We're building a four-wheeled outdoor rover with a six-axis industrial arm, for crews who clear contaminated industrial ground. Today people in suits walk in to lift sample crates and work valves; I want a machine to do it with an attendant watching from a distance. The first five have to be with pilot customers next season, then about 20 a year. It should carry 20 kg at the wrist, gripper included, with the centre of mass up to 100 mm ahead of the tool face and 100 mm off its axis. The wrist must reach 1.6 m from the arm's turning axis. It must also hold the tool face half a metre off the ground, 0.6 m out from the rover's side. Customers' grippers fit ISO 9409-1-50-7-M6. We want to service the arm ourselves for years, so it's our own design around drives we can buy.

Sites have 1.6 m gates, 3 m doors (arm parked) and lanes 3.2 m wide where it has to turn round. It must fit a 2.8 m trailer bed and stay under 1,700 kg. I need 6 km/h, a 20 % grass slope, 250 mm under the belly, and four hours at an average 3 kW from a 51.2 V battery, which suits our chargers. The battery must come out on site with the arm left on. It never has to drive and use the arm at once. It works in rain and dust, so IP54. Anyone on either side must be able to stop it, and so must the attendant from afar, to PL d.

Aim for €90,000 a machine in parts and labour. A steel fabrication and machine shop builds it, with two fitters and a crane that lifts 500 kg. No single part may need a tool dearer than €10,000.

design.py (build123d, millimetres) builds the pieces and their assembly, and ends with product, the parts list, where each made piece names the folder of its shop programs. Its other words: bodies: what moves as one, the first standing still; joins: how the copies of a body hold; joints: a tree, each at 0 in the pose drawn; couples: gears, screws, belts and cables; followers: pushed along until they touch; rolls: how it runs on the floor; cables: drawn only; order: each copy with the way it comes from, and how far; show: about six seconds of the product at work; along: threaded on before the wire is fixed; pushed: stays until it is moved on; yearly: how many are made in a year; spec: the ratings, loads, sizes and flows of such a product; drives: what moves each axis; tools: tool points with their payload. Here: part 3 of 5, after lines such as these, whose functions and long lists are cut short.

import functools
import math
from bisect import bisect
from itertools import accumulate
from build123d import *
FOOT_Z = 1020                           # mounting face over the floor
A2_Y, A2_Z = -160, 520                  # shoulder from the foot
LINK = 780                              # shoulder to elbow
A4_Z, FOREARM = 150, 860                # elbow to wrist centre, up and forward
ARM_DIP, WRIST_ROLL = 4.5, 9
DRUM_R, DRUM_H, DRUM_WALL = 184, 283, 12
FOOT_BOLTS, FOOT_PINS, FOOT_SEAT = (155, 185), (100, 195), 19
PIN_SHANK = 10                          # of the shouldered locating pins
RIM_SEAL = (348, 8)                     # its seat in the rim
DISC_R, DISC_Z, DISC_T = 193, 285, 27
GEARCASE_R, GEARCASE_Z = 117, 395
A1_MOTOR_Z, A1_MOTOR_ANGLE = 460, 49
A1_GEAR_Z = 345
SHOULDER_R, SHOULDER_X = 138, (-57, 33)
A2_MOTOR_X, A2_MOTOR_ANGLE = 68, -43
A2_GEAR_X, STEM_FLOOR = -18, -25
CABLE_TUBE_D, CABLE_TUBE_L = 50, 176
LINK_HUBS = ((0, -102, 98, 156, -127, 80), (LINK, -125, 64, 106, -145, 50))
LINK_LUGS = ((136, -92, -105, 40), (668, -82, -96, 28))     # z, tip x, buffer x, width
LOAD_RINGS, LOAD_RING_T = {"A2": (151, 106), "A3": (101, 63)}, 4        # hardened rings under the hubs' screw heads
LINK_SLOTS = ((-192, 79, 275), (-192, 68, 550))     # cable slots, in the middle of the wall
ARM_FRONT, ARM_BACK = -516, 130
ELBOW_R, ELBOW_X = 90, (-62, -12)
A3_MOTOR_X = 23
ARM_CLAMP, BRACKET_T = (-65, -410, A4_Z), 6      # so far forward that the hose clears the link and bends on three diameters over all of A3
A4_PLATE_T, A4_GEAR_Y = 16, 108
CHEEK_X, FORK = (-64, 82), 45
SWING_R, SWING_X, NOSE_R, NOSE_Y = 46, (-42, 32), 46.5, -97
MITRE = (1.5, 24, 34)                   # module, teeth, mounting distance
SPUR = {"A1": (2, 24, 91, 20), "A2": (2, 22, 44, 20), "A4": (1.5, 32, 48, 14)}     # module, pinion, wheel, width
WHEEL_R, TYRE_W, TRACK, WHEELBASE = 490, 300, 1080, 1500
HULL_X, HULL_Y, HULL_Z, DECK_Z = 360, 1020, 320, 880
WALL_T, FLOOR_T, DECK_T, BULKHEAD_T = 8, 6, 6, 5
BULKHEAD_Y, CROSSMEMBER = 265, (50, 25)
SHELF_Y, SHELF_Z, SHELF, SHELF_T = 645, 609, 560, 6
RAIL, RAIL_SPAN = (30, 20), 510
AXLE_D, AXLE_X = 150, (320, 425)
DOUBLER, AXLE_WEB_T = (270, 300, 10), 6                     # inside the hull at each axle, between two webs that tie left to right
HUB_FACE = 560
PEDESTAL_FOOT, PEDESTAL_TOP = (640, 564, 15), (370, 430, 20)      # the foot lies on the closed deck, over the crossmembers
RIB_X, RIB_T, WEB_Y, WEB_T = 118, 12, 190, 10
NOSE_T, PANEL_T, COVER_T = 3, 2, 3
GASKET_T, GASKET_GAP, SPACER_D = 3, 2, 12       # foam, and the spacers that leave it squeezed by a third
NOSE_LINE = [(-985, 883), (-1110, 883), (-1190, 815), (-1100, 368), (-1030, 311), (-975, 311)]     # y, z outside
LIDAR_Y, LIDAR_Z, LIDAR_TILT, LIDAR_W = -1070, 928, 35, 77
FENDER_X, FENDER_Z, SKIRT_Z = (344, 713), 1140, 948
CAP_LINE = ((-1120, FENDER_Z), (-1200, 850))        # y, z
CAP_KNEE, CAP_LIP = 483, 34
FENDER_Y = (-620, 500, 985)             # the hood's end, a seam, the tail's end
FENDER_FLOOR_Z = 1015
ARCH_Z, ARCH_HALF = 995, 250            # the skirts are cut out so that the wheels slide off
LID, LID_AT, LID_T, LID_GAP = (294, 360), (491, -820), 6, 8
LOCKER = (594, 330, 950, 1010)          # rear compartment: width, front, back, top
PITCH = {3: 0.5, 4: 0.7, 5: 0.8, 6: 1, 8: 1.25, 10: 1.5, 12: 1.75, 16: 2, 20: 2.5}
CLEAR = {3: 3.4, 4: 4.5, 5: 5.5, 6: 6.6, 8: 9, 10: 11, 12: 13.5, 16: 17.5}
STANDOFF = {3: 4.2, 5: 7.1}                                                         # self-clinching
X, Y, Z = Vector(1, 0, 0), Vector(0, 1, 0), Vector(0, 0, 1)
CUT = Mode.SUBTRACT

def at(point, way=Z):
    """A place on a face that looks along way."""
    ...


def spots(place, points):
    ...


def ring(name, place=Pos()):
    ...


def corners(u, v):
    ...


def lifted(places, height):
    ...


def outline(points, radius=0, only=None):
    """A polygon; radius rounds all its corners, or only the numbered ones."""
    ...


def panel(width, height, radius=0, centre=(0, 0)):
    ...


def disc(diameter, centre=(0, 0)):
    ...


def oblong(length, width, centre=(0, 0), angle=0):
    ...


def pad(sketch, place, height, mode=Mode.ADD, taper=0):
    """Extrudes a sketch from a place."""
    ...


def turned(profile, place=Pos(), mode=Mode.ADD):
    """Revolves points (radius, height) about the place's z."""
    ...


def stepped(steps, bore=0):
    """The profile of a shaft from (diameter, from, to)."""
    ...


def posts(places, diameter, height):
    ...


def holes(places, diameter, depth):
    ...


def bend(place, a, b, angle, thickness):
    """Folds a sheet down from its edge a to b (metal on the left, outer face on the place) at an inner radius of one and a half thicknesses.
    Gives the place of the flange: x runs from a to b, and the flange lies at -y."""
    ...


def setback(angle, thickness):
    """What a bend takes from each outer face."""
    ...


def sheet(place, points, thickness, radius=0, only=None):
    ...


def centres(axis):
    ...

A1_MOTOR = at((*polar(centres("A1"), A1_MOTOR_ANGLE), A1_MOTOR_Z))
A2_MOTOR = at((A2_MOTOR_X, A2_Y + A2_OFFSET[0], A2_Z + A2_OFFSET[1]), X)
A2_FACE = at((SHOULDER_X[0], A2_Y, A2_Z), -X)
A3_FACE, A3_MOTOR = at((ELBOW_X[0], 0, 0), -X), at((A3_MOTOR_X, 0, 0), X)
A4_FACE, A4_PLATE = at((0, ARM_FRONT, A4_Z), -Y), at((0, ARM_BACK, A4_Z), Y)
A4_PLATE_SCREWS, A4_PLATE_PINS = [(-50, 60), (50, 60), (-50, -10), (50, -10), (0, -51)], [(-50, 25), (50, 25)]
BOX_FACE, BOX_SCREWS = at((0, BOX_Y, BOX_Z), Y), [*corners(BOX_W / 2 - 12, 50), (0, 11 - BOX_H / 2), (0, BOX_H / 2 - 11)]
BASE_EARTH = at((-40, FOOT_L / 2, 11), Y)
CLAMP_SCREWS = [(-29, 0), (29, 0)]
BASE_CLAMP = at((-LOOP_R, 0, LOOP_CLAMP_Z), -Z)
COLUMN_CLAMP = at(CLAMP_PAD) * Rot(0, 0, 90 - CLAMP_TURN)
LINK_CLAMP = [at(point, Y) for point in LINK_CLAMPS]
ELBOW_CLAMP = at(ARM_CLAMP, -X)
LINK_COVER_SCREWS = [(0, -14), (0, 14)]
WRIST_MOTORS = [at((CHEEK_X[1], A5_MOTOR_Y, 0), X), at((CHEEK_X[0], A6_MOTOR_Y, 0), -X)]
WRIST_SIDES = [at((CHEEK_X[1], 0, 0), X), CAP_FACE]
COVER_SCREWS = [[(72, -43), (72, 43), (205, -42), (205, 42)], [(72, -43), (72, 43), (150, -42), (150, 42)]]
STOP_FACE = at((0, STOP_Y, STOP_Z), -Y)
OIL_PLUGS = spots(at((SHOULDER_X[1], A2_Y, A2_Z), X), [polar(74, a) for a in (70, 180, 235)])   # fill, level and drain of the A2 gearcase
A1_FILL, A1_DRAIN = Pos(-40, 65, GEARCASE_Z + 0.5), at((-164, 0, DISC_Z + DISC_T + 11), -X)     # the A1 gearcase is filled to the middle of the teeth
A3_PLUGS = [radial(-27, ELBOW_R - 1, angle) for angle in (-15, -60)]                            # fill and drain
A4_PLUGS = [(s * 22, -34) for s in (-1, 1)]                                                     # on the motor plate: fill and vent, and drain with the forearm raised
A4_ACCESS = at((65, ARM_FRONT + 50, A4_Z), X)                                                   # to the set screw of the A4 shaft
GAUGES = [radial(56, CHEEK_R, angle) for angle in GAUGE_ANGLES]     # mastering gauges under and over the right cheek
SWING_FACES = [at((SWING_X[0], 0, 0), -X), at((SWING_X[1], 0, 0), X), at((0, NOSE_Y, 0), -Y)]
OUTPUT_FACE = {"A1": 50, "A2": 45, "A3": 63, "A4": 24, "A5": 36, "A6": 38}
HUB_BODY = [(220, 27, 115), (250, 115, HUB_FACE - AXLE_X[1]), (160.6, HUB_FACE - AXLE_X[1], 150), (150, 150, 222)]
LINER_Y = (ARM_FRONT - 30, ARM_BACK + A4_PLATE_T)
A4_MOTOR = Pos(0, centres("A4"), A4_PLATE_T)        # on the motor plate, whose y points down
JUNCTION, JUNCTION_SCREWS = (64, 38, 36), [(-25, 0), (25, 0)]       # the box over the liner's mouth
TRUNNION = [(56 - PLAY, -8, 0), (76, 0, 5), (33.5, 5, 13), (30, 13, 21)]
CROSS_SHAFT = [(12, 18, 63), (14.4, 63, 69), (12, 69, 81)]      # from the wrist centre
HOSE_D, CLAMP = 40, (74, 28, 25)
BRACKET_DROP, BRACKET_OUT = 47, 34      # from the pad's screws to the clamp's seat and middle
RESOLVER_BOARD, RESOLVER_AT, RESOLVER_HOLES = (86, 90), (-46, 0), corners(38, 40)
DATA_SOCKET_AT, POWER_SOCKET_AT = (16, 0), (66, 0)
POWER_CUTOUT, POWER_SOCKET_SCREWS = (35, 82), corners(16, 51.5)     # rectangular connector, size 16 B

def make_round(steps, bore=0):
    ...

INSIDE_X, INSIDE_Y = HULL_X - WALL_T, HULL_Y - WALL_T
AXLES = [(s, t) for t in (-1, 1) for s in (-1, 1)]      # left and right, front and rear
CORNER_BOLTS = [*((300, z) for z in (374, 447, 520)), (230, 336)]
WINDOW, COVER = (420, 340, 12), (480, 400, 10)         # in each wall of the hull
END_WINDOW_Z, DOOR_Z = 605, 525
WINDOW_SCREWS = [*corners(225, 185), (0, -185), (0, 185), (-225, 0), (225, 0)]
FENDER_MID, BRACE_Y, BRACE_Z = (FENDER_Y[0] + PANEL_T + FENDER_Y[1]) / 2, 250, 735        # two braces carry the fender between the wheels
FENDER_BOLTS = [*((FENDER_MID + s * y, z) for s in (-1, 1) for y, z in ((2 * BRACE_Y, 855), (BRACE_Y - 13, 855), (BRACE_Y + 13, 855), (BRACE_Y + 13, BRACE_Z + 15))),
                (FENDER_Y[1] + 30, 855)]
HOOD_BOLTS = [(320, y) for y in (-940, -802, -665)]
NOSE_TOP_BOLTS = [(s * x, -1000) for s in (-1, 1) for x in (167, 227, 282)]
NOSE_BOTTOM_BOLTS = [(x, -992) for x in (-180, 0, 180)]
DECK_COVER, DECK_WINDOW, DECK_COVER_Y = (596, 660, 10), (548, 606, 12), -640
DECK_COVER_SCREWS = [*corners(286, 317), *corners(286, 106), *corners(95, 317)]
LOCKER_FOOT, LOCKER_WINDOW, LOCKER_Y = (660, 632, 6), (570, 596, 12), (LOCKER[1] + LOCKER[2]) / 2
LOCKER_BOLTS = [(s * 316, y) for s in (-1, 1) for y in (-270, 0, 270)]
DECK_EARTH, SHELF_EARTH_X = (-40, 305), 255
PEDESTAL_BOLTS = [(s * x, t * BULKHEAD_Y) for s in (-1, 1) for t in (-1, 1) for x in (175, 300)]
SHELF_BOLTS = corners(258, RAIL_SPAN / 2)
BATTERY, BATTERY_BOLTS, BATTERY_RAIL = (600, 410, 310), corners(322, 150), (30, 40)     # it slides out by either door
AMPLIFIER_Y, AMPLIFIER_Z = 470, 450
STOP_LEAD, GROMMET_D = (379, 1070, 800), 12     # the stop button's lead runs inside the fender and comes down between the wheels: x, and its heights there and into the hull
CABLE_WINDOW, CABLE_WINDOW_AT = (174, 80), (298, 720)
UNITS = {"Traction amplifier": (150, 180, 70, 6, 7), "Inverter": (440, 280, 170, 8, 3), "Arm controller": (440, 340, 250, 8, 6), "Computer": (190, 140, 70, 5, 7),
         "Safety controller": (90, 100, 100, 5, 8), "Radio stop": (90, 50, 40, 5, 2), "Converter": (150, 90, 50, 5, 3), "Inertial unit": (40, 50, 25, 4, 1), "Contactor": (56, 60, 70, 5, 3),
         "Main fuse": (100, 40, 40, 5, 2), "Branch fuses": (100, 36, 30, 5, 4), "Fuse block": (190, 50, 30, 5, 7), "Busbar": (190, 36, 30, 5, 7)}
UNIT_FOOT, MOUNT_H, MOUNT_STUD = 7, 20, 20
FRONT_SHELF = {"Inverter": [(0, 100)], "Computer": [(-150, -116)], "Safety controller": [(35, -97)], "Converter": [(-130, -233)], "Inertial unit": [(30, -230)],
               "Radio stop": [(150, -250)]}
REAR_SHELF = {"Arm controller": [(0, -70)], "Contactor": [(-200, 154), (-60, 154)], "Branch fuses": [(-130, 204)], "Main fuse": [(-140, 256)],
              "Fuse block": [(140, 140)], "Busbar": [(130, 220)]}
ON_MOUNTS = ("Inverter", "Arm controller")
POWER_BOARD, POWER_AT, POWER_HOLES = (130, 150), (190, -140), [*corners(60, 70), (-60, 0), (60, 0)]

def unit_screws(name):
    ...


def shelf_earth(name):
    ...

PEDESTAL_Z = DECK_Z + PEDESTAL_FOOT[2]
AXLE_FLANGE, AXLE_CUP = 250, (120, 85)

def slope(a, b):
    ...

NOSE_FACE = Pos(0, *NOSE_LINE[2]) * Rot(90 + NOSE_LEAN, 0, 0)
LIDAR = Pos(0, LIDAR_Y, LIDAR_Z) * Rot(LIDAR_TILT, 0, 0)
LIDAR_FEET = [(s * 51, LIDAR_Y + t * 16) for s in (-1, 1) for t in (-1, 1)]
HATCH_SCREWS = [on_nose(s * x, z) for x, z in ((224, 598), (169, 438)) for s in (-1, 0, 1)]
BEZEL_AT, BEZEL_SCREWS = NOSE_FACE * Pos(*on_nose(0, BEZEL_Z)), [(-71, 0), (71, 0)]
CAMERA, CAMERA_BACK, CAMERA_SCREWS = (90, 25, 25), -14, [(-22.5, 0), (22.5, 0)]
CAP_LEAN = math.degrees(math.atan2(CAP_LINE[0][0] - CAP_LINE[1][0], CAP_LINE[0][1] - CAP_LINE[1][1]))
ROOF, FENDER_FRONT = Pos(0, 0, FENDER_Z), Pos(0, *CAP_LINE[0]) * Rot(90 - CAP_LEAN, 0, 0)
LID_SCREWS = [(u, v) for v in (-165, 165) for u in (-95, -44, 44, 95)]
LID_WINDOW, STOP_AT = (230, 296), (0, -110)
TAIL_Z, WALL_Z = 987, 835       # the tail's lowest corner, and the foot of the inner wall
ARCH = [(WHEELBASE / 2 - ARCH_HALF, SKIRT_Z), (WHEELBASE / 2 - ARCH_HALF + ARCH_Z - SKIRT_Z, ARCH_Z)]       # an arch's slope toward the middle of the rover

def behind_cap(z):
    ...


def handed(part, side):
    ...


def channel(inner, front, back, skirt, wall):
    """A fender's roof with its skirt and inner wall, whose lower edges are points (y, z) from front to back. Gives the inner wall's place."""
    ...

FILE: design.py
def make_fender_cap(side=1):
    t, lean, face = PANEL_T, math.cos(math.radians(CAP_LEAN)), FENDER_FRONT
    low, high = (CAP_LINE[1][1] - FENDER_Z) / lean, (SKIRT_Z - FENDER_Z) / lean
    knee, tip = Vector(CAP_KNEE, low), Vector(FENDER_X[1], high)
    with BuildPart() as cap:
        sheet(face, [(FENDER_X[0], 0), (FENDER_X[0], low), (CAP_KNEE, low), (FENDER_X[1], high), (FENDER_X[1], 0)], t)
        lip = bend(face, (HULL_X + 4, low), (CAP_KNEE - 1, low), 45, t)
        run = CAP_KNEE - HULL_X - 5
        sheet(lip, [(0, 0), (0, -CAP_LIP), (run + 4.5, -CAP_LIP), (run, 0)], t)
        way = (tip - knee).normalized()
        lip = bend(face, tuple(knee + way)[:2], tuple(tip - way * 2)[:2], 45, t)
        run = (tip - knee).length - 3
        sheet(lip, [(0, 0), (-4.5, -CAP_LIP), (run - 10, -CAP_LIP), (run, 0)], t)
    return handed(cap.part, side)


def make_fender_middle():
    front, back = FENDER_Y[0] + PANEL_T, FENDER_Y[1]
    with BuildPart() as middle:
        apron = [(FENDER_MID + y, z) for y, z in ((-BRACE_Y - 80, WALL_Z), (-BRACE_Y - 40, BRACE_Z), (BRACE_Y + 40, BRACE_Z), (BRACE_Y + 80, WALL_Z))]
        skirt = [(front, ARCH_Z), *((-y, z) for y, z in ARCH[::-1]), *((2 * FENDER_MID + y, z) for y, z in ARCH), (back, ARCH_Z)]
        channel(HULL_X, front, back, skirt, [(front, WALL_Z), *apron, (back, WALL_Z)])
        holes([at((HULL_X, y, z), -X) for y, z in FENDER_BOLTS[:-1]], CLEAR[8], PANEL_T)
        holes([at((HULL_X, FENDER_MID, STOP_LEAD[2]), -X)], 20, PANEL_T)
    return middle.part


def make_fender_tail(side=1):
    front, back = FENDER_Y[1:]
    with BuildPart() as tail:
        channel(HULL_X, front, back, [(front, ARCH_Z), (back - 145, ARCH_Z), (back, TAIL_Z)], [(front, WALL_Z), (front + 55, WALL_Z), (front + 70, DECK_Z), (back, TAIL_Z)])
        holes([at((HULL_X, *FENDER_BOLTS[-1]), -X)], CLEAR[8], PANEL_T)
    return handed(tail.part, side)


def make_flat(points, radius=0, only=None, grommet=None):
    with BuildPart() as plate:
        pad(outline(points, radius, only), Pos(0, 0, -PANEL_T / 2), PANEL_T)
        if grommet:
            holes([Pos(*grommet, PANEL_T / 2)], GROMMET_D, PANEL_T)
    return plate.part


def make_fender_rib():
    near, far = FENDER_X
    return make_flat([(near, FENDER_Z), (far, FENDER_Z), (far, ARCH_Z), (HULL_X + 12, ARCH_Z), (HULL_X + 12, DECK_Z + 5), (near, DECK_Z + 5)], 5, (0, 1), STOP_LEAD[:2])


def make_fender_end():
    return make_flat([(HULL_X, FENDER_Z), (FENDER_X[1], FENDER_Z), (FENDER_X[1], TAIL_Z), (HULL_X, TAIL_Z)], 5, (0, 1))


def make_fender_brace():
    near, far, top = HULL_X + PANEL_T, FENDER_X[1] - 12, FENDER_FLOOR_Z - PANEL_T / 2
    return make_flat([(near, BRACE_Z + 4), (near + 20, BRACE_Z + 4), (far, top - 20), (far, top), (near, top)])


def make_hood_floor():
    near, far, front = FENDER_X[0] + PANEL_T, FENDER_X[1] - PANEL_T, behind_cap(FENDER_FLOOR_Z + PANEL_T / 2)
    return make_flat([(near, front), (far, front), (far, FENDER_Y[0]), (near, FENDER_Y[0])])


def make_fender_floor():
    near, far, front = HULL_X + PANEL_T, FENDER_X[1] - PANEL_T, FENDER_Y[0] + PANEL_T
    return make_flat([(near, front), (far, front), (far, FENDER_Y[2]), (near, FENDER_Y[2])], grommet=(STOP_LEAD[0], FENDER_MID))


def make_lid():
    with BuildPart() as lid:
        pad(panel(*LID, 8), Pos(), LID_T)
        holes(spots(Pos(0, 0, LID_T), LID_SCREWS), CLEAR[5], LID_T)
        holes(spots(Pos(0, 0, LID_T), [STOP_AT]), 22.3, LID_T)
    return lid.part


def make_gasket(outside, window, screws, thickness=GASKET_T, hole=SPACER_D - 0.3):
    """Self-adhesive closed-cell foam, drawn at its free thickness"""
    with BuildPart() as gasket:
        pad(panel(*outside) - panel(*window), Pos(), thickness)
        holes(spots(Pos(0, 0, thickness), screws), hole, thickness)
    return gasket.part


LID_GASKET_T = 12


def make_lid_gasket():
    return make_gasket((LID[0] - 8, LID[1] - 4, 6), (*LID_WINDOW, 12), LID_SCREWS, LID_GASKET_T, 9)


def make_gasket_spacer():
    return make_round([(SPACER_D, 0, GASKET_GAP)], 6.4)


def make_stop_button():
    with BuildPart() as base:
        turned([(0, -44), (10.5, -44), (10.5, -16), (11, -16), (11, 0), (23, 0), (19, 26), (8, 26), (8, 12), (0, 12)])
    return base.part


def make_stop_mushroom():
    with BuildPart() as head:
        turned([(0, 12), (8, 12), (8, 31), (15, 31), (15, 38), (11, 41), (0, 42)])
    return head.part


# ================================================================ covers of the hull
def make_cover(size, screws):
    with BuildPart() as cover:
        pad(panel(*size), Pos(), COVER_T)
        holes(spots(Pos(0, 0, COVER_T), screws), CLEAR[6], COVER_T)
    return cover.part


DATA_GLAND, POWER_GLAND, ANTENNA_AT = (20, 420), (75, 575), (0, 860)


def make_locker():
    """Its four corners are welded shut"""
    t, edge = PANEL_T, setback(90, PANEL_T)
    width, front, back, top = LOCKER
    half, height = width / 2 - edge, top - DECK_Z - GASKET_GAP
    roof = Pos(0, 0, top)
    with BuildPart() as locker:
        rim = [(-half, front + edge), (half, front + edge), (half, back - edge), (-half, back - edge)]
        sheet(roof, rim, t)
        for k, (a, b) in enumerate(zip(rim, rim[1:] + rim[:1])):
            wall, run = bend(roof, a, b, 90, t), math.dist(a, b)
            drop = height - edge - (t + setback(-90, t) if k % 2 else 0)
            sheet(wall, [(0, 0), (-2.7, -4), (-2.7, -drop), (run + 2.7, -drop), (run + 2.7, -4), (run, 0)], t)
            if k % 2:
                foot = bend(wall, (0, -drop), (run, -drop), -90, t)
                sheet(foot, [(0, 0), (0, -30), (run, -30), (run, 0)], t, 6, (1, 2))
        holes(spots(Pos(0, LOCKER_Y, DECK_Z + GASKET_GAP + t), LOCKER_BOLTS), CLEAR[6], t)
        holes(spots(roof, [DATA_GLAND, ANTENNA_AT]), 25.3, t)
        holes(spots(roof, [POWER_GLAND]), 40.3, t)
    return locker.part


FAN_AT, FAN_SCREWS = [(-100, 70), (100, 70)], corners(52.5, 52.5)
SENSOR_GLANDS, TAIL_SWITCHES = [(x, -90) for x in (-100, 40, 100)], [(x, -90) for x in (-100, 100, 170)]        # camera and lidar; isolator, charging socket and reset


def make_end_panel(fittings, hole, screws=()):      # air comes in by the front one and is blown out by the rear one
    with BuildPart() as end:
        add(make_cover(COVER, WINDOW_SCREWS))
        top = Pos(0, 0, COVER_T)
        holes(spots(top, fittings), hole, COVER_T)
        for u, v in FAN_AT:
            if screws:
                holes(spots(top * Pos(u, v), screws), CLEAR[4], COVER_T)
            for n in range(-4, 5):
                pad(oblong(2 * math.sqrt(57 ** 2 - (12 * n) ** 2) - 4, 7, (u, v + 12 * n)), top, -COVER_T, CUT)
    return end.part


FILTER = (122, 122, 3)


def make_filter_frame():
    with BuildPart() as frame:
        pad(panel(140, 140, 6) - panel(*FILTER), Pos(), 12)
    return frame.part


def make_filter_mat():
    with BuildPart() as mat:
        pad(panel(*FILTER), Pos(0, 0, 4), 8)
    return mat.part


# ================================================================ bought electrics
def terminals(name):
    width, depth, height, _, count = UNITS[name]
    return [((k - (count - 1) / 2) * min(width / count, 50), 0, height + 8) for k in range(count)]


def earth_stud(name):
    return Pos(UNITS[name][0] / 2 + 11, 0, UNIT_FOOT + 8)


def make_unit(name):
    width, depth, height, screw, count = UNITS[name]
    with BuildPart() as unit:
        pad(panel(width + 38, depth, 4), Pos(), UNIT_FOOT)
        pad(panel(width, depth, 4), Pos(), height)
        holes(spots(Pos(0, 0, UNIT_FOOT), unit_screws(name)), CLEAR[screw], UNIT_FOOT)
        posts([Pos(x, y, height) for x, y, _ in terminals(name)], min(14, width // count - 2), 8)
        if name in ON_MOUNTS:
            posts([earth_stud(name) * Pos(0, 0, -8)], 10, 8)
        if depth > 140:     # cooling ribs
            ribs = [panel(6, depth / 2 - 30, 0, (14 * k, s * (depth / 4 + 10))) for k in range(-(width // 28) + 1, width // 28) for s in (-1, 1)]
            pad(Sketch(ribs), Pos(0, 0, height), -8, CUT)
    return unit.part


BATTERY_POLES = [(s * (BATTERY[0] / 2 + 16), y, 240) for s, y in ((-1, 0), (1, 0), (-1, -100))]       # plus, minus and management, behind the doors


def make_battery():
    width, depth, height = BATTERY
    with BuildPart() as battery:
        pad(panel(width + 76, depth, 8), Pos(), 8)
        pad(panel(width, depth, 12), Pos(), height)
        holes(spots(Pos(0, 0, 8), BATTERY_BOLTS), CLEAR[10], 8)
        for x, y, z in BATTERY_POLES:
            pad(panel(36, 40, 4), Pos(x, y, z), -50)
    return battery.part


def make_rubber_mount():
    with BuildPart() as mount:
        turned(stepped([(8, -MOUNT_STUD, 0), (30, 0, MOUNT_H)]))
        holes([Pos(0, 0, MOUNT_H)], 8, 12)
    return mount.part


def make_fan():
    with BuildPart() as fan:
        pad(panel(120, 120, 6) - disc(114), Pos(), 38)
        posts([Pos(0, 0, 2)], 44, 34)
        with PolarLocations(39, 7):
            with Locations(Location((0, 0, 19), (40, 0, 0))):
                Box(37, 30, 2)
        holes(spots(at((0, 0, 0), -Z), FAN_SCREWS), 4, 12)
    return fan.part


def make_isolator():
    with BuildPart() as switch:
        turned(stepped([(24, -50, -16), (25, -16, 0), (56, 0, 14)]))
        pad(panel(56, 14, 5), Pos(0, 0, 14), 20)
    return switch.part


def make_gland(d, neck, bore):
    with BuildPart() as gland:
        with BuildSketch():
            RegularPolygon(d / 2 + 2.5, 6, major_radius=False)
        extrude(amount=5)
        turned([(0, -neck), (d / 2, -neck), (d / 2, 13), (d / 2 - 3, 17), (0, 17)])
        holes([Pos(0, 0, 17)], bore, 17 + neck)
    return gland.part


def make_grommet(wall):
    return make_round([(GROMMET_D + 3, -2, 0), (GROMMET_D, 0, wall), (GROMMET_D + 1, wall, wall + 1.5)], 5)


def make_charging_socket():
    return make_round([(24, -40, -14), (25, -14, 0), (48, 0, 5), (40, 5, 26)])


def make_base_socket():
    return make_round([(22, -24, -14), (25, -14, 0), (34, 0, 4), (28, 4, 30), (22, 30, 56)])


def make_power_socket():
    """Housing, insert and hood, with the hood's gland."""
    with BuildPart() as socket:
        pad(panel(43, 113, 4), Pos(), 4)
        pad(panel(43, 93, 5), Pos(), 84)
        pad(panel(34, 78, 2), Pos(), -20)
        for s in (-1, 1):
            pad(panel(20, 8, 2, (0, s * 50)), Pos(0, 0, 16), 24)
        posts([Pos(0, 0, 84)], 38, 22)
        holes(spots(Pos(0, 0, 4), POWER_SOCKET_SCREWS), CLEAR[4], 4)
    return socket.part


def make_reset_button():
    return make_round([(22, -36, -14), (25, -14, 0), (30, 0, 3), (19, 3, 5)])


def make_antenna():
    with BuildPart() as antenna:
        turned([(0, -14), (12.5, -14), (12.5, 0), (55, 0), (55, 14), (44, 32), (20, 40), (0, 41)])
    return antenna.part


def make_standoff(d, length):
    return make_round([(STANDOFF[d], 0, length)], d)


# ================================================================ where everything stands
FOOT = Pos(0, 0, FOOT_Z)
SHOULDER = FOOT * Pos(0, A2_Y, A2_Z)
ELBOW = SHOULDER * Pos(0, 0, LINK) * Rot(ARM_DIP, 0, 0)
WRIST = ELBOW * Pos(0, -FOREARM, A4_Z) * Rot(0, -WRIST_ROLL, 0)
FLIP = Rot(180, 0, 0)
UNIT = {"A1": FOOT * at((0, 0, DISC_Z), -Z), "A2": FOOT * A2_FACE, "A3": ELBOW * A3_FACE, "A4": ELBOW * A4_FACE,
        "A5": WRIST * at((CHEEK_X[1] - 14, 0, 0), -X), "A6": WRIST * at((0, NOSE_Y, 0), -Y)}
A4_OUTPUT = WRIST * at((0, FOREARM + ARM_FRONT, 0), -Y)
BACK_PLATE = ELBOW * A4_PLATE
MOTOR = {"A1": FOOT * A1_MOTOR, "A2": FOOT * A2_MOTOR * Rot(0, 0, -90), "A3": ELBOW * A3_MOTOR * Rot(0, 0, 90), "A4": BACK_PLATE * A4_MOTOR,
         "A5": WRIST * WRIST_MOTORS[0] * FLIP, "A6": WRIST * WRIST_MOTORS[1] * FLIP}


def meshing(axis, angle):
    """Turns a pinion so that a gap faces the tooth of a wheel that lies behind that angle."""
    return Rot(0, 0, angle + 180 + 180 / SPUR[axis][1])


GEAR = {"A1": FOOT * Pos(0, 0, A1_GEAR_Z) * Rot(0, 0, A1_MOTOR_ANGLE), "A2": FOOT * at((A2_GEAR_X, A2_Y, A2_Z), X) * Rot(0, 0, A2_MOTOR_ANGLE),
        "A4": ELBOW * at((0, A4_GEAR_Y, A4_Z), Y) * Rot(0, 0, 90)}
PINION = {axis: GEAR[axis] * Pos(centres(axis), 0, -round(SPUR[axis][0] - 0.4)) * meshing(axis, 0) for axis in GEAR}
ROTOR = {**MOTOR, "A1": PINION["A1"] * Pos(0, 0, A1_MOTOR_Z - A1_GEAR_Z + 2), "A2": PINION["A2"] * Pos(0, 0, A2_MOTOR_X - A2_GEAR_X + 2),
         "A4": PINION["A4"] * Pos(0, 0, ARM_BACK + A4_PLATE_T - A4_GEAR_Y + 1)}
INPUT = {**UNIT, "A1": GEAR["A1"] * Pos(0, 0, DISC_Z - A1_GEAR_Z) * FLIP, "A2": GEAR["A2"] * Pos(0, 0, SHOULDER_X[0] - A2_GEAR_X) * FLIP,
         "A3": MOTOR["A3"] * Pos(0, 0, ELBOW_X[0] - A3_MOTOR_X) * FLIP, "A4": GEAR["A4"] * Pos(0, 0, ARM_FRONT - A4_GEAR_Y) * FLIP}
CROSS = WRIST * at((0, 0, 0), -X) * Rot(0, 0, 180 / MITRE[1])
MITRES = [WRIST * at((0, 0, 0), -Y), CROSS]
PULLEYS = [*(WRIST * motor * Pos(0, 0, 5) for motor in WRIST_MOTORS), CROSS * Pos(0, 0, CROSS_SHAFT[-1][1]), WRIST * WRIST_SIDES[0] * Pos(0, 0, 5)]
TRUNNION_AT = WRIST * SWING_FACES[0]
CROSS_BEARINGS = [TRUNNION_AT * Pos(0, 0, z) for z in (TRUNNION[0][1], TRUNNION[-1][2] - 5)]
TOOL_FLANGE = UNIT["A6"] * Pos(0, 0, OUTPUT_FACE["A6"])
STOP_LEVER_AT = FOOT * STOP_FACE
BRACKET_AT = ELBOW * ELBOW_CLAMP * Rot(0, 0, 180)
CLAMPS = [FOOT * COLUMN_CLAMP, *(SHOULDER * clamp for clamp in LINK_CLAMP), BRACKET_AT * at((0, -BRACKET_DROP, BRACKET_OUT), -Y), FOOT * BASE_CLAMP]
CLAMP_BODIES = ["column", "link", "link", "arm", "frame"]
SLOT_SEALS = [SHOULDER * at(point, way) for point, way in zip(LINK_SLOTS, (-Y, Y))]
LINK_POCKETS = [SHOULDER * at((floor, 0, z), -X) for z, _, _, _, floor, _ in LINK_HUBS]
BOX = FOOT * BOX_FACE
RESOLVER = BOX * Pos(*RESOLVER_AT, -9) * FLIP

WHEELS = [f"{'front' if t < 0 else 'rear'} {'left' if s < 0 else 'right'} wheel" for s, t in AXLES]

WHEEL_ROTORS = [f"{wheel} rotor" for wheel in WHEELS]


def on_axles(x, flip=False):
    return [at((s * x, t * WHEELBASE / 2, WHEEL_R), s * X) * (FLIP if flip else Pos()) for s, t in AXLES]


def both(place):
    """A flat piece of the right side, and the same turned over for the left."""
    p = place.position
    return [place, Pos(-p.X, p.Y, p.Z) * Rot(0, 180, 0) * Pos(-p) * place] if abs(Plane(place).z_dir.Z) > 0.9 else [place, Pos(-p.X, p.Y, p.Z) * Rot(0, 0, 180) * Pos(-p) * place]


SHELVES = [Pos(0, t * SHELF_Y, SHELF_Z + SHELF_T) for t in (-1, 1)]
UNIT_AT = {name: [shelf * Pos(*spot, MOUNT_H * (name in ON_MOUNTS)) for spot in places] for shelf, units in zip(SHELVES, (FRONT_SHELF, REAR_SHELF)) for name, places in units.items()}
UNIT_AT["Traction amplifier"] = [at((s * INSIDE_X, t * AMPLIFIER_Y, AMPLIFIER_Z), -s * X) for s, t in AXLES]
POWER = SHELVES[0] * Pos(*POWER_AT, 12 - SHELF_T)
BATTERY_AT = Pos(0, 0, HULL_Z + BATTERY_RAIL[1])
ENDS = [at((0, t * HULL_Y, 0), t * Y) * Rot(0, 0, 90 + 90 * t) for t in (-1, 1)]
WINDOWS = [*(end * Pos(0, END_WINDOW_Z) for end in ENDS), *(at((s * HULL_X, 0, DOOR_Z), s * X) for s in (1, -1))]
FRONT, TAIL, *DOORS = lifted(WINDOWS, GASKET_GAP)
FANS = [TAIL * Pos(u, v) * FLIP for u, v in FAN_AT]
LIDS = [Pos(s * LID_AT[0], LID_AT[1], FENDER_Z + LID_GAP) for s in (1, -1)]
STOPS = [lid * Pos(*STOP_AT, LID_T) for lid in LIDS]
DECK_COVER_AT, LOCKER_AT = Pos(0, DECK_COVER_Y, DECK_Z), Pos(0, LOCKER_Y, DECK_Z)
LOCKER_TOP = Pos(0, 0, LOCKER[3])
WHEEL_MOTORS = [place * Rot(0, 0, 90 + 90 * t) for place, (_, t) in zip(on_axles(AXLE_X[0], True), AXLES)]


def unit_places(names, height):
    return [p * Pos(0, 0, height) for name in names for place in UNIT_AT[name] for p in spots(place, unit_screws(name))]


S355, S235, DC01, A356, AL6061, CRMO = "structural steel S355", "mild steel S235", "steel DC01", "aluminium A356", "aluminium 6061-T6", "alloy steel 42CrMo4"
GREY, DARK, ORANGE, BLACK, ZINC, FLAKE = "#b9b8b8 paint", "#6a6968 paint", "#e85a0c paint", "#18161a paint", "zinc steel", "black zinc flake"
CAP, BUTTON, SET, LOCKED = "ISO4762", "ISO7380", "ISO4026", ", thread lock"
PIECES, PLACES, BODIES = {}, {}, {}


def piece(name, entry, body, places):
    PIECES[name], PLACES[name] = entry, places if isinstance(places, list) else [places]
    for k in range(len(PLACES[name])):
        BODIES.setdefault(body if isinstance(body, str) else body[k * len(body) // len(PLACES[name])], []).append(f"{name}-{k + 1}")


def made(name, material, finish, body, places, **more):
    piece(name, {"folder": name.lower().replace(" ", "_"), "material": material, "finish": finish, **more}, body, places)


def bought(name, what, finish, kilograms, body, places, threads=(), material="steel"):
    piece(name, {"bought": what, "finish": finish, "material": material, "grams": round(1000 * kilograms), **({"threads": list(threads)} if threads else {})}, body, places)


def screws(name, standard, d, length, body, places, finish=FLAKE):
    """Screws are bought with a locking patch, which also seals a through thread."""
    piece(name + LOCKED, {"bought": f"{standard} M{d}x{length}", "finish": finish}, body, places)


def threads(places, d, depth, male=False, pitch=None):
    return [{"male": male, "d": d, "pitch": pitch or PITCH[d], "from": list(p.position), "to": list((p * Pos(0, 0, -depth)).position)} for p in places]


def in_full(name):
    """A screw's or its copy's name, with its lock."""
    base, dash, number = name.partition("-")
    return base + LOCKED + dash + number if base + LOCKED in PLACES else name


def every(*names):
    return [f"{name}-{k + 1}" for name in map(in_full, names) for k in range(len(PLACES[name]))]


def share(name, k, groups):
    """The k-th of so many equal lots of a piece's copies."""
    copies = every(name)
    return copies[k * len(copies) // groups:(k + 1) * len(copies) // groups]


# ---------------------------------------------------------------- hull
made("Floor", S355, DARK, "frame", Pos(0, 0, HULL_Z))
made("Hull side", S355, DARK, "frame", [at((HULL_X, 0, 0), X), at((-INSIDE_X, 0, 0), X)])
made("Hull end", S355, DARK, "frame", ENDS)
made("Bulkhead", S355, DARK, "frame", [at((0, t * BULKHEAD_Y, 0), -Y) for t in (-1, 1)])
made("Axle doubler", S355, DARK, "frame", on_axles(INSIDE_X))
made("Axle web", S355, DARK, "frame", [at((0, t * WHEELBASE / 2 + s * (DOUBLER[0] + AXLE_WEB_T) / 2, 0), -Y) for s, t in AXLES])
made("Crossmember", S235, DARK, "frame", [Pos(0, t * BULKHEAD_Y, DECK_Z - DECK_T) for t in (-1, 1)])
made("Shelf rail", S235, DARK, "frame", [Pos(0, t * SHELF_Y + s * RAIL_SPAN / 2, SHELF_Z) for t in (-1, 1) for s in (-1, 1)])
made("Battery rail", S235, DARK, "frame", [BATTERY_AT * Pos(0, y) for _, y in BATTERY_BOLTS[1:3]])
made("Deck", S355, DARK, "frame", Pos(0, 0, DECK_Z))
made("Pedestal foot", S355, GREY, "frame", Pos(0, 0, PEDESTAL_Z))
made("Pedestal rib", S355, GREY, "frame", [at((s * RIB_X, 0, PEDESTAL_Z), X) for s in (-1, 1)])
made("Pedestal web", S355, GREY, "frame", [at((0, t * WEB_Y, PEDESTAL_Z), -Y) for t in (-1, 1)])
made("Gusset", S355, GREY, "frame", [p for t in (-1, 1) for p in both(at((RIB_X + RIB_T / 2, t * WEB_Y, PEDESTAL_Z), -Y))])
made("Pedestal top", S355, GREY, "frame", FOOT)
bought("Pedestal bolt" + LOCKED, "button head screw ISO 7380 M12 x 40, 10.9", FLAKE, 0.045, "frame", spots(Pos(0, 0, PEDESTAL_Z), PEDESTAL_BOLTS), threads([Pos()], 12, 40, True))
made("Corner plate", S235, DARK, "frame", [p for t in (-1, 1) for p in both(at((0, t * (HULL_Y + 2), 0), -Y))])
screws("Corner bolt", BUTTON, 8, 12, "frame", [p for end in ENDS for p in spots(end * Pos(0, 0, 4), [(s * x, z) for s in (-1, 1) for x, z in CORNER_BOLTS])])
bought("Bulkhead grommet", "oval grommet 174 x 80 for 5 mm", "black rubber", 0.03, "frame",
       [at((s * CABLE_WINDOW_AT[0], t * (BULKHEAD_Y + BULKHEAD_T / 2), CABLE_WINDOW_AT[1]), -t * Y) for s, t in AXLES], material="rubber EPDM")
for name, places in (("Deck gasket", [DECK_COVER_AT]), ("Locker gasket", [LOCKER_AT]), ("Window gasket", WINDOWS)):
    made(name, "foam", "black rubber", "frame", places)
COVER_SPOTS = [*(p for window in WINDOWS for p in spots(window, WINDOW_SCREWS)), *spots(DECK_COVER_AT, DECK_COVER_SCREWS)]
bought("Gasket spacer", "spacer ring 12 x 6.4 x 2", ZINC, 0.0013, "frame", COVER_SPOTS + spots(LOCKER_AT, LOCKER_BOLTS))
made("Front panel", S235, GREY, "frame", FRONT)
made("Tail panel", S235, GREY, "frame", TAIL)
made("Battery door", S235, DARK, "frame", DOORS)
made("Deck cover", S235, GREY, "frame", DECK_COVER_AT * Pos(0, 0, GASKET_GAP))
screws("Cover screw", BUTTON, 6, 12, "frame", lifted(COVER_SPOTS, GASKET_GAP + COVER_T))
made("Locker", DC01, DARK, "frame", Pos())
screws("Locker screw", BUTTON, 6, 10, "frame", spots(LOCKER_AT * Pos(0, 0, GASKET_GAP + PANEL_T), LOCKER_BOLTS))

# ---------------------------------------------------------------- nose and sensors
made("Nose", S235, GREY, "frame", Pos())
made("Nose cheek right", S235, GREY, "frame", Pos())
made("Nose cheek left", S235, GREY, "frame", Pos())
screws("Nose bolt", BUTTON, 6, 10, "frame", spots(Pos(0, 0, NOSE_LINE[0][1]), NOSE_TOP_BOLTS) + [at((x, y, NOSE_LINE[-1][1]), -Z) for x, y in NOSE_BOTTOM_BOLTS])
made("Hatch", DC01, GREY, "frame", NOSE_FACE)
piece("Hatch nut", {"bought": "CLINCH M6"}, "frame", [p * Pos(0, 0, -NOSE_T) * FLIP for p in spots(NOSE_FACE, HATCH_SCREWS)])
screws("Hatch screw", BUTTON, 6, 12, "frame", spots(NOSE_FACE * Pos(0, 0, PANEL_T), HATCH_SCREWS))
piece("Nose nut", {"bought": "CLINCH M5"}, "frame", [p * Pos(0, 0, -NOSE_T) * FLIP for p in spots(BEZEL_AT, BEZEL_SCREWS) + spots(Pos(0, 0, NOSE_LINE[0][1]), LIDAR_FEET)])
made("Camera bezel", "PA12", "#262626 plastic", "frame", BEZEL_AT)
screws("Bezel screw", BUTTON, 5, 16, "frame", spots(BEZEL_AT * Pos(0, 0, 9), BEZEL_SCREWS))
bought("Depth camera", "stereo depth camera 90 x 25 x 25, USB 5 V 2 W", "#c8c8c8 paint", 0.075, "frame", BEZEL_AT * Pos(0, 0, CAMERA_BACK),
       threads(spots(at((0, 0, 0), -Z), CAMERA_SCREWS), 3, 6), "aluminium")
screws("Camera screw", CAP, 3, 8, "frame", spots(BEZEL_AT * Pos(0, 0, CAMERA_BACK - 4) * FLIP, CAMERA_SCREWS))
made("Lidar bracket", DC01, GREY, "frame", Pos(0, LIDAR_Y, LIDAR_Z))
LIDAR_NAME = "3D lidar, 360 degrees, 24 V 7 W"
bought("Lidar", LIDAR_NAME, "#c0c0c0 paint", 0.24, "frame", LIDAR * Pos(0, 0, -PANEL_T), threads(spots(Pos(), corners(25, 25)), 3, 8), "aluminium")
bought("Lidar window", LIDAR_NAME, "#1f5fc0 plastic", 0.025, "frame", LIDAR * Pos(0, 0, -PANEL_T), material="PC")
screws("Lidar screw", CAP, 3, 8, "frame", spots(LIDAR, corners(25, 25)), ZINC)
screws("Bracket screw", BUTTON, 5, 8, "frame", spots(Pos(0, 0, NOSE_LINE[0][1] + PANEL_T), LIDAR_FEET))

# ---------------------------------------------------------------- fenders
for hand in ("right", "left"):
    for name in ("Fender cap", "Fender hood", "Fender tail"):
        made(f"{name} {hand}", DC01, GREY, "frame", Pos())
made("Fender middle", DC01, GREY, "frame", [Pos(), Pos(0, 2 * FENDER_MID) * Rot(0, 0, 180)])
made("Fender rib", DC01, GREY, "frame", both(at((0, FENDER_Y[0] + PANEL_T / 2, 0), -Y)))
made("Fender end", DC01, GREY, "frame", both(at((0, FENDER_Y[2] + PANEL_T / 2, 0), -Y)))
made("Fender brace", DC01, GREY, "frame", [both(at((0, FENDER_MID + t * BRACE_Y, 0), -Y))[k] for k in (0, 1) for t in (-1, 1)])
made("Hood floor", DC01, GREY, "frame", both(Pos(0, 0, FENDER_FLOOR_Z)))
made("Fender floor", DC01, GREY, "frame", both(Pos(0, 0, FENDER_FLOOR_Z)))
screws("Fender bolt", BUTTON, 8, 10, "frame", [at((s * (HULL_X + PANEL_T), y, z), s * X) for s in (1, -1) for y, z in FENDER_BOLTS])
screws("Hood bolt", BUTTON, 6, 8, "frame", [Pos(s * x, y, DECK_Z + PANEL_T) for s in (1, -1) for x, y in HOOD_BOLTS])
made("Lid gasket", "foam", "black rubber", "frame", lifted(LIDS, -LID_GAP - PANEL_T / 2))
made("Fender lid", "aluminium 5052-H32", GREY, "frame", LIDS)
piece("Lid standoff", {"bought": "STANDOFF M5x10"}, "frame", [p * Pos(0, 0, -LID_GAP - PANEL_T) for lid in LIDS for p in spots(lid, LID_SCREWS)])
screws("Lid screw", CAP, 5, 12, "frame", [p for lid in LIDS for p in spots(lid * Pos(0, 0, LID_T), LID_SCREWS)])
STOP_NAME = "emergency stop button 22 mm, two NC contacts, 24 V"
bought("Stop button", STOP_NAME, "#e6d020 plastic", 0.06, "frame", STOPS, threads([Pos()], 22, 16, True, 1.5), "PA6")
bought("Stop mushroom", STOP_NAME, "#c0281e plastic", 0.015, "frame", STOPS, material="PA6")
bought("Hull grommet", "cable grommet for a 12 hole in 8 mm, bore 5", "black rubber", 0.002, "frame", [at((s * HULL_X, FENDER_MID, STOP_LEAD[2]), -s * X) for s in (1, -1)], material="rubber EPDM")
bought("Hood grommet", "cable grommet for a 12 hole in 2 mm, bore 5", "black rubber", 0.001, "frame",
       [p for x in (STOP_LEAD[0], -STOP_LEAD[0]) for p in (at((x, FENDER_Y[0], STOP_LEAD[1]), Y), Pos(x, FENDER_MID, FENDER_FLOOR_Z - PANEL_T / 2))], material="rubber EPDM")
bought("Lock nut M22", "lock nut M22 x 1.5", "black plastic", 0.004, "frame", lifted(STOPS, -LID_T - 6), threads([Pos(0, 0, 6)], 22, 6, pitch=1.5), "PA6")

# ---------------------------------------------------------------- wheel drives
made("Axle housing", S355, DARK, "frame", on_axles(AXLE_X[0]))
screws("Axle bolt", CAP, 12, 35, "frame", [p for axle in on_axles(HULL_X) for p in ring("axle", axle)])
HUB_NAME = "planetary wheel hub gearbox 80:1, 1700 N m, with taper roller bearings and cassette seal"
bought("Hub spindle", HUB_NAME, DARK, 9, "frame", on_axles(AXLE_X[1]), threads(ring("hub", at((0, 0, 0), -Z)), 12, 23))
bought("Wheel hub", HUB_NAME, BLACK, 19, WHEELS, on_axles(AXLE_X[1]), threads(ring("wheel", Pos(0, 0, HUB_BODY[1][2] + 32)), 16, 32, True, 1.5))
bought("Hub sun shaft", HUB_NAME, "steel", 2, WHEEL_ROTORS, on_axles(AXLE_X[1]))
screws("Hub bolt", CAP, 12, 40, "frame", [p for axle in on_axles(AXLE_X[0] + AXLE_CUP[1], True) for p in ring("hub", axle)])
WHEEL_MOTOR_NAME = "traction motor 48 V 3 kW, 10 N m, 3000 rpm, with encoder and 24 V spring brake 20 N m"
bought("Wheel motor", WHEEL_MOTOR_NAME, BLACK, 14, "frame", WHEEL_MOTORS, material="aluminium")
bought("Wheel motor rotor", WHEEL_MOTOR_NAME, "steel", 6, WHEEL_ROTORS, on_axles(AXLE_X[0], True))
screws("Wheel motor bolt", CAP, 12, 30, "frame", [p for axle in on_axles(AXLE_X[0] - 14, True) for p in ring("wheel motor", axle)])
WHEEL_NAME = "wheel: tyre 12.5/80-18 on steel rim 9 x 18, six holes on 205"
bought("Rim", WHEEL_NAME, BLACK, 17, WHEELS, on_axles(TRACK / 2))
bought("Tyre", WHEEL_NAME, "black rubber", 38, WHEELS, [at(axle.position, X) for axle in on_axles(TRACK / 2)], material="rubber")
bought("Wheel nut", "self-locking wheel nut M16 x 1.5, class 10, with captive thrust plate 36", FLAKE, 0.07, WHEELS,
       [p for axle in on_axles(HUB_FACE + 10) for p in ring("wheel", axle)], threads([Pos(0, 0, 20)], 16, 15, pitch=1.5))

# ---------------------------------------------------------------- electrics
made("Front shelf", S235, ZINC, "frame", SHELVES[0])
made("Rear shelf", S235, ZINC, "frame", SHELVES[1])
screws("Shelf bolt", CAP, 8, 16, "frame", [p for shelf in SHELVES for p in spots(shelf, SHELF_BOLTS)])
bought("Battery", "LiFePO4 battery 51.2 V 300 Ah, with management board, protection and thermistors", "#2a3a55 paint", 135, "frame", BATTERY_AT)
screws("Battery bolt", CAP, 10, 25, "frame", spots(BATTERY_AT * Pos(0, 0, 8), BATTERY_BOLTS))
for name, what, finish, kilograms in (
        ("Traction amplifier", "traction motor controller 48 V, 80 A, 200 A peak, CAN, safe torque off, separate brake supply", "aluminium", 2.4),
        ("Inverter", "inverter 48 V to 3 x 400 V, 12 kVA, 24 kVA for 5 s, with insulation monitor", "#2f5f9f paint", 30),
        ("Arm controller", "robot controller 3 x 400 V with 24 V logic supply: six servo drives, brake outputs, safety board and braking resistor", "#3a3a3c paint", 32),
        ("Computer", "fanless vehicle computer 24 V 60 W, CAN, Ethernet, satellite receiver", BLACK, 2.2),
        ("Safety controller", "safety controller 24 V, two channels, PL d, with timed outputs and 6 A relay outputs", "#e6d020 plastic", 0.5),
        ("Radio stop", "wireless receiver 24 V for emergency stop and hold-to-run switch, two channels each, PL d", "#e6d020 plastic", 0.25),
        ("Converter", "DC-DC converter 48 V to 24 V, 500 W", "aluminium", 1),
        ("Inertial unit", "inertial sensor 24 V 1 W, CAN", "#e07818 paint", 0.08),
        ("Contactor", "DC contactor 400 A with precharge and mirror contact, coil 24 V", "black plastic", 0.55),
        ("Main fuse", "fuse 400 A 80 V in holder", "#d8d8d0 plastic", 0.3),
        ("Branch fuses", "two-way holder with fuses 20 A and 80 A, 80 V", "#d8d8d0 plastic", 0.15),
        ("Fuse block", "covered fuse block 400 A 80 V, with fuses 4 x 100 A and 300 A", "#8a2a20 plastic", 0.9),
        ("Busbar", "covered busbar 400 A, seven studs", "black plastic", 0.7)):
    bought(name, what, finish, kilograms, "frame", UNIT_AT[name], material="aluminium" if "plastic" not in finish else "PA6")
bought("Rubber mount", "rubber mount 30 x 20, stud M8 x 20 and thread M8", "black rubber", 0.04, "frame", unit_places(ON_MOUNTS, -MOUNT_H),
       threads([Pos()], 8, MOUNT_STUD, True) + threads([Pos(0, 0, MOUNT_H)], 8, 12))
piece("Mount nut", {"bought": "ISO7040 M8", "finish": ZINC}, "frame", [p * FLIP for p in unit_places(ON_MOUNTS, -MOUNT_H - SHELF_T)])
screws("Mount screw", CAP, 8, 16, "frame", unit_places(ON_MOUNTS, UNIT_FOOT), ZINC)
screws("Amplifier screw", CAP, 6, 14, "frame", unit_places(["Traction amplifier"], UNIT_FOOT), ZINC)
FRONT_UNITS, REAR_UNITS = ["Computer", "Safety controller", "Radio stop", "Converter"], ["Contactor", "Main fuse", "Branch fuses", "Fuse block", "Busbar"]
screws("Front unit screw", CAP, 5, 12, "frame", unit_places(FRONT_UNITS, UNIT_FOOT), ZINC)
screws("Rear unit screw", CAP, 5, 12, "frame", unit_places(REAR_UNITS, UNIT_FOOT), ZINC)
screws("Sensor screw", CAP, 4, 12, "frame", unit_places(["Inertial unit"], UNIT_FOOT), ZINC)
EARTHS = [*(shelf * shelf_earth(name) * Rot(0, 0, 90) for shelf, name in zip(SHELVES, ON_MOUNTS)), Pos(*DECK_EARTH, DECK_Z), FOOT * BASE_EARTH]
bought("Earth lug", "ring lug M6 with toothed face", "tin", 0.003, "frame", EARTHS, material="copper")
screws("Earth screw", CAP, 6, 8, "frame", lifted(EARTHS, 1.6), ZINC)
made("Power board", "FR4", "green", "frame", POWER)
piece("Power board spacer", {"bought": "STANDOFF M3x12"}, "frame", spots(POWER * Pos(0, 0, -12), POWER_HOLES))
screws("Power board screw", CAP, 3, 8, "frame", spots(POWER * Pos(0, 0, 1.6), POWER_HOLES), ZINC)
bought("Fan", "fan 120 x 38, 24 V 6 W, IP68", "black plastic", 0.3, "frame", FANS, threads(spots(at((0, 0, 0), -Z), FAN_SCREWS), 4, 12), "PBT-GF30")
screws("Fan screw", BUTTON, 4, 12, "frame", [p for u, v in FAN_AT for p in spots(TAIL * Pos(u, v, COVER_T), FAN_SCREWS)])
FILTER_NAME, FILTERS = "fan filter 120: open-cell IP54 mat in a magnet frame", [end * Pos(u, v, COVER_T) for end in (FRONT, TAIL) for u, v in FAN_AT]
bought("Filter frame", FILTER_NAME, "black plastic", 0.1, "frame", FILTERS, material="magnet")
bought("Filter mat", FILTER_NAME, "#2a2a2c plastic", 0.005, "frame", FILTERS, material="foam")
M25 = threads([Pos()], 25, 14, True, 1.5)
FRONT_FITTINGS, TAIL_FITTINGS = spots(FRONT * Pos(0, 0, COVER_T), SENSOR_GLANDS), spots(TAIL * Pos(0, 0, COVER_T), TAIL_SWITCHES)
LOCKER_FITTINGS, BASE_FITTINGS = spots(LOCKER_TOP, [DATA_GLAND, ANTENNA_AT, POWER_GLAND]), spots(BOX * Pos(0, 0, 3), [DATA_SOCKET_AT, POWER_SOCKET_AT])
bought("Isolator", "battery isolator switch 400 A, M25 neck", "#c0281e plastic", 0.3, "frame", TAIL_FITTINGS[0], M25, "PA6")
bought("Charging socket", "charging socket 58 V 60 A with cap, M25 neck", "black plastic", 0.15, "frame", TAIL_FITTINGS[1], M25, "PA6")
bought("Reset button", "lit push button 24 V, IP67, M25 neck", "#2f5f9f plastic", 0.04, "frame", TAIL_FITTINGS[2], M25, "PA6")
bought("Sensor gland", "cable gland M12 x 1.5, IP68", "black plastic", 0.005, "frame", FRONT_FITTINGS, threads([Pos()], 12, 8, True, 1.5), "PA6")
bought("Sensor gland nut", "lock nut M12 x 1.5", "nickel", 0.003, "frame", lifted(FRONT_FITTINGS, -COVER_T - 4), threads([Pos(0, 0, 4)], 12, 4, pitch=1.5), "brass")
bought("Harness gland", "cable gland M25 x 1.5, IP68", "black plastic", 0.025, "frame", LOCKER_FITTINGS[0], M25, "PA6")
bought("Antenna", "satellite and two-band radio antenna, M25 neck", "white plastic", 0.3, "frame", LOCKER_FITTINGS[1], M25, "ASA")
bought("Power gland", "cable gland M40 x 1.5, IP68", "black plastic", 0.06, "frame", LOCKER_FITTINGS[2], threads([Pos()], 40, 14, True, 1.5), "PA6")
bought("Power gland nut", "lock nut M40 x 1.5", "nickel", 0.025, "frame", LOCKER_FITTINGS[2] * Pos(0, 0, -PANEL_T - 6), threads([Pos(0, 0, 6)], 40, 6, pitch=1.5), "brass")
bought("Base socket", "keyed circular data connector, 32 poles, socket with plug, M25 neck", "nickel", 0.15, "frame", BASE_FITTINGS[0], M25, "brass")
bought("Power socket", "rectangular connector size 16 B, 40 poles 16 A 500 V, socket with hood and levers, IP65", "#8c8e90 paint", 0.55, "frame", BASE_FITTINGS[1], material="aluminium")
screws("Power socket screw", CAP, 4, 12, "frame", spots(BASE_FITTINGS[1] * Pos(0, 0, 4), POWER_SOCKET_SCREWS), ZINC)
piece("Power socket nut", {"bought": "ISO4032 M4", "finish": ZINC}, "frame", spots(BASE_FITTINGS[1] * Pos(0, 0, -3) * FLIP, POWER_SOCKET_SCREWS))
for name, places, wall in (("Tail lock nut", TAIL_FITTINGS, COVER_T), ("Locker lock nut", LOCKER_FITTINGS[:2], PANEL_T), ("Socket lock nut", BASE_FITTINGS[:1], 3)):
    bought(name, "lock nut M25 x 1.5", "nickel", 0.012, "frame", lifted(places, -wall - 6), threads([Pos(0, 0, 6)], 25, 6, pitch=1.5), "brass")

# ---------------------------------------------------------------- the arm's links
made("Base", "cast iron", BLACK, "frame", FOOT)
screws("Foot bolt", CAP, 16, 35, "frame", spots(FOOT * Pos(0, 0, FOOT_SEAT), corners(*FOOT_BOLTS)))
for name, head, s in (("Foot pin", "round", -1), ("Diamond pin", "diamond", 1)):
    bought(name, f"locating pin 12 with shank {PIN_SHANK}, hardened, with tapered {head} head", "steel", 0.024, "frame",
           FOOT * Pos(s * FOOT_PINS[0], s * FOOT_PINS[1], -PEDESTAL_TOP[2]) * Rot(0, 0, slope((0, 0), FOOT_PINS)))
bought("Rim seal", "axial lip seal 332 x 348 x 8, NBR on steel", "black rubber", 0.12, "frame", FOOT * Pos(0, 0, DRUM_H - RIM_SEAL[1]), material="rubber NBR")
made("Connector plate", S235, BLACK, "frame", BOX)
screws("Connector plate screw", BUTTON, 6, 12, "frame", spots(BOX * Pos(0, 0, 3), BOX_SCREWS))
made("Resolver board", "FR4", "green", "frame", RESOLVER)
piece("Resolver board spacer", {"bought": "STANDOFF M3x12"}, "frame", spots(RESOLVER * Pos(0, 0, -12), RESOLVER_HOLES))
screws("Resolver board screw", CAP, 3, 8, "frame", spots(RESOLVER * Pos(0, 0, 1.6), RESOLVER_HOLES), ZINC)
made("Column", A356, ORANGE, "column", FOOT)
screws("Oil plug", SET, 8, 10, "column", [FOOT * plug for plug in (*OIL_PLUGS, A1_FILL, A1_DRAIN)])
made("Cable tube", "stainless steel 304", "steel", "column", FOOT * Pos(0, 0, GEARCASE_Z - 4 - CABLE_TUBE_L))
bought("Column grommet", "split sealing insert 44 x 14 for twelve leads, IP65", "black rubber", 0.02, "column", FOOT * Pos(0, 0, GEARCASE_Z - 4), material="rubber EPDM")
bought("Tube sleeve", "edge protection sleeve 44 x 42 x 10, with collar", "black rubber", 0.004, "column", PLACES["Cable tube"], material="rubber EPDM")
made("Stop lever", S355, BLACK, "stop lever", STOP_LEVER_AT * Pos(0, 0, 0.2))
bought("Stop lever screw", "shoulder screw ISO 7379 12 x 12, M10", FLAKE, 0.035, "column", STOP_LEVER_AT, threads([Pos()], 10, 16, True))
made("Link", A356, ORANGE, "link", SHOULDER)
for axis, pocket in zip(LOAD_RINGS, LINK_POCKETS):
    made(f"{axis} load ring", "wear steel 450 HB", FLAKE, "link", pocket)
bought("Slot seal", "split oval cable seal 113 x 39 for eight leads, IP65", "black rubber", 0.05, "link", SLOT_SEALS, material="rubber EPDM")
made("Shoulder cover", "PA12", ORANGE, "link", SHOULDER)
made("Elbow cover", "PA12", ORANGE, "link", SHOULDER)
screws("Link cover screw", CAP, 5, 20, "link", [p for pocket in LINK_POCKETS for p in spots(pocket * Pos(0, 0, 10), LINK_COVER_SCREWS)])
bought("Stop buffer", "polyurethane buffer 20 x 10, M6 stud", "#d8500c plastic", 0.012, "link",
       [SHOULDER * at((x, s * width / 2, z), s * Y) for z, _, x, width in LINK_LUGS for s in (-1, 1)], threads([Pos()], 6, 12, True), "TPU")
made("Arm", A356, ORANGE, "arm", ELBOW)
screws("Arm plug", SET, 8, 10, "arm", [*(ELBOW * plug for plug in (*A3_PLUGS, A4_ACCESS)), *spots(BACK_PLATE * Pos(0, 0, A4_PLATE_T), A4_PLUGS)])
made("Hose bracket", S235, BLACK, "arm", BRACKET_AT)
screws("Hose bracket screw", BUTTON, 6, 16, "arm", spots(BRACKET_AT * Pos(0, 0, BRACKET_T), CLAMP_SCREWS))
made("Hose clamp", "PA12", "#18161a plastic", CLAMP_BODIES, [p for clamp in CLAMPS for p in (clamp, clamp * Pos(0, 0, 2 * CLAMP[2]) * FLIP)])
CLAMP_TOPS = [p for clamp in CLAMPS for p in spots(clamp * Pos(0, 0, 2 * CLAMP[2]), CLAMP_SCREWS)]
piece("Hose clamp washer", {"bought": "ISO7089 M6", "finish": FLAKE}, CLAMP_BODIES, CLAMP_TOPS)
screws("Hose clamp screw", CAP, 6, 60, CLAMP_BODIES, lifted(CLAMP_TOPS, 1.6))
made("A4 motor plate", AL6061, ORANGE, "arm", BACK_PLATE)
piece("Motor plate pin", {"bought": "ISO2338 6x20"}, "arm", spots(BACK_PLATE * Pos(0, 0, -10), A4_PLATE_PINS))
screws("Motor plate screw", CAP, 5, 25, "arm", spots(BACK_PLATE * Pos(0, 0, A4_PLATE_T), A4_PLATE_SCREWS))
JUNCTION_AT = BACK_PLATE * Pos(0, 0, A4_PLATE_T)
bought("Junction box", "junction box with gasket and four plug connectors, 400 V, IP67", "black plastic", 0.12, "arm", JUNCTION_AT, material="PA6")
screws("Junction box screw", CAP, 4, 45, "arm", spots(JUNCTION_AT * Pos(0, 0, JUNCTION[2]), JUNCTION_SCREWS))
made("Cable liner", "phenolic laminate", "#6a4428 plastic", "arm", ELBOW * at((0, LINER_Y[0], A4_Z), Y))
made("Wrist body", A356, ORANGE, "wrist", WRIST)
made("Right wrist cover", "PA12", ORANGE, "wrist", WRIST * WRIST_SIDES[0])
made("Left wrist cover", "PA12", ORANGE, "wrist", WRIST * WRIST_SIDES[1])
screws("Wrist cover screw", CAP, 4, 16, "wrist", [p for side, places in zip(WRIST_SIDES, COVER_SCREWS) for p in spots(WRIST * side * Pos(0, 0, 8), places)])
made("Gauge block", "PA12", "#18161a plastic", "wrist", WRIST * GAUGES[0])
made("Gauge plate", "PA12", "#3a3a3c plastic", "wrist", WRIST * GAUGES[1])
screws("Gauge screw", BUTTON, 4, 10, "wrist", [WRIST * gauge * Pos(0, 0, 3) for gauge in GAUGES])
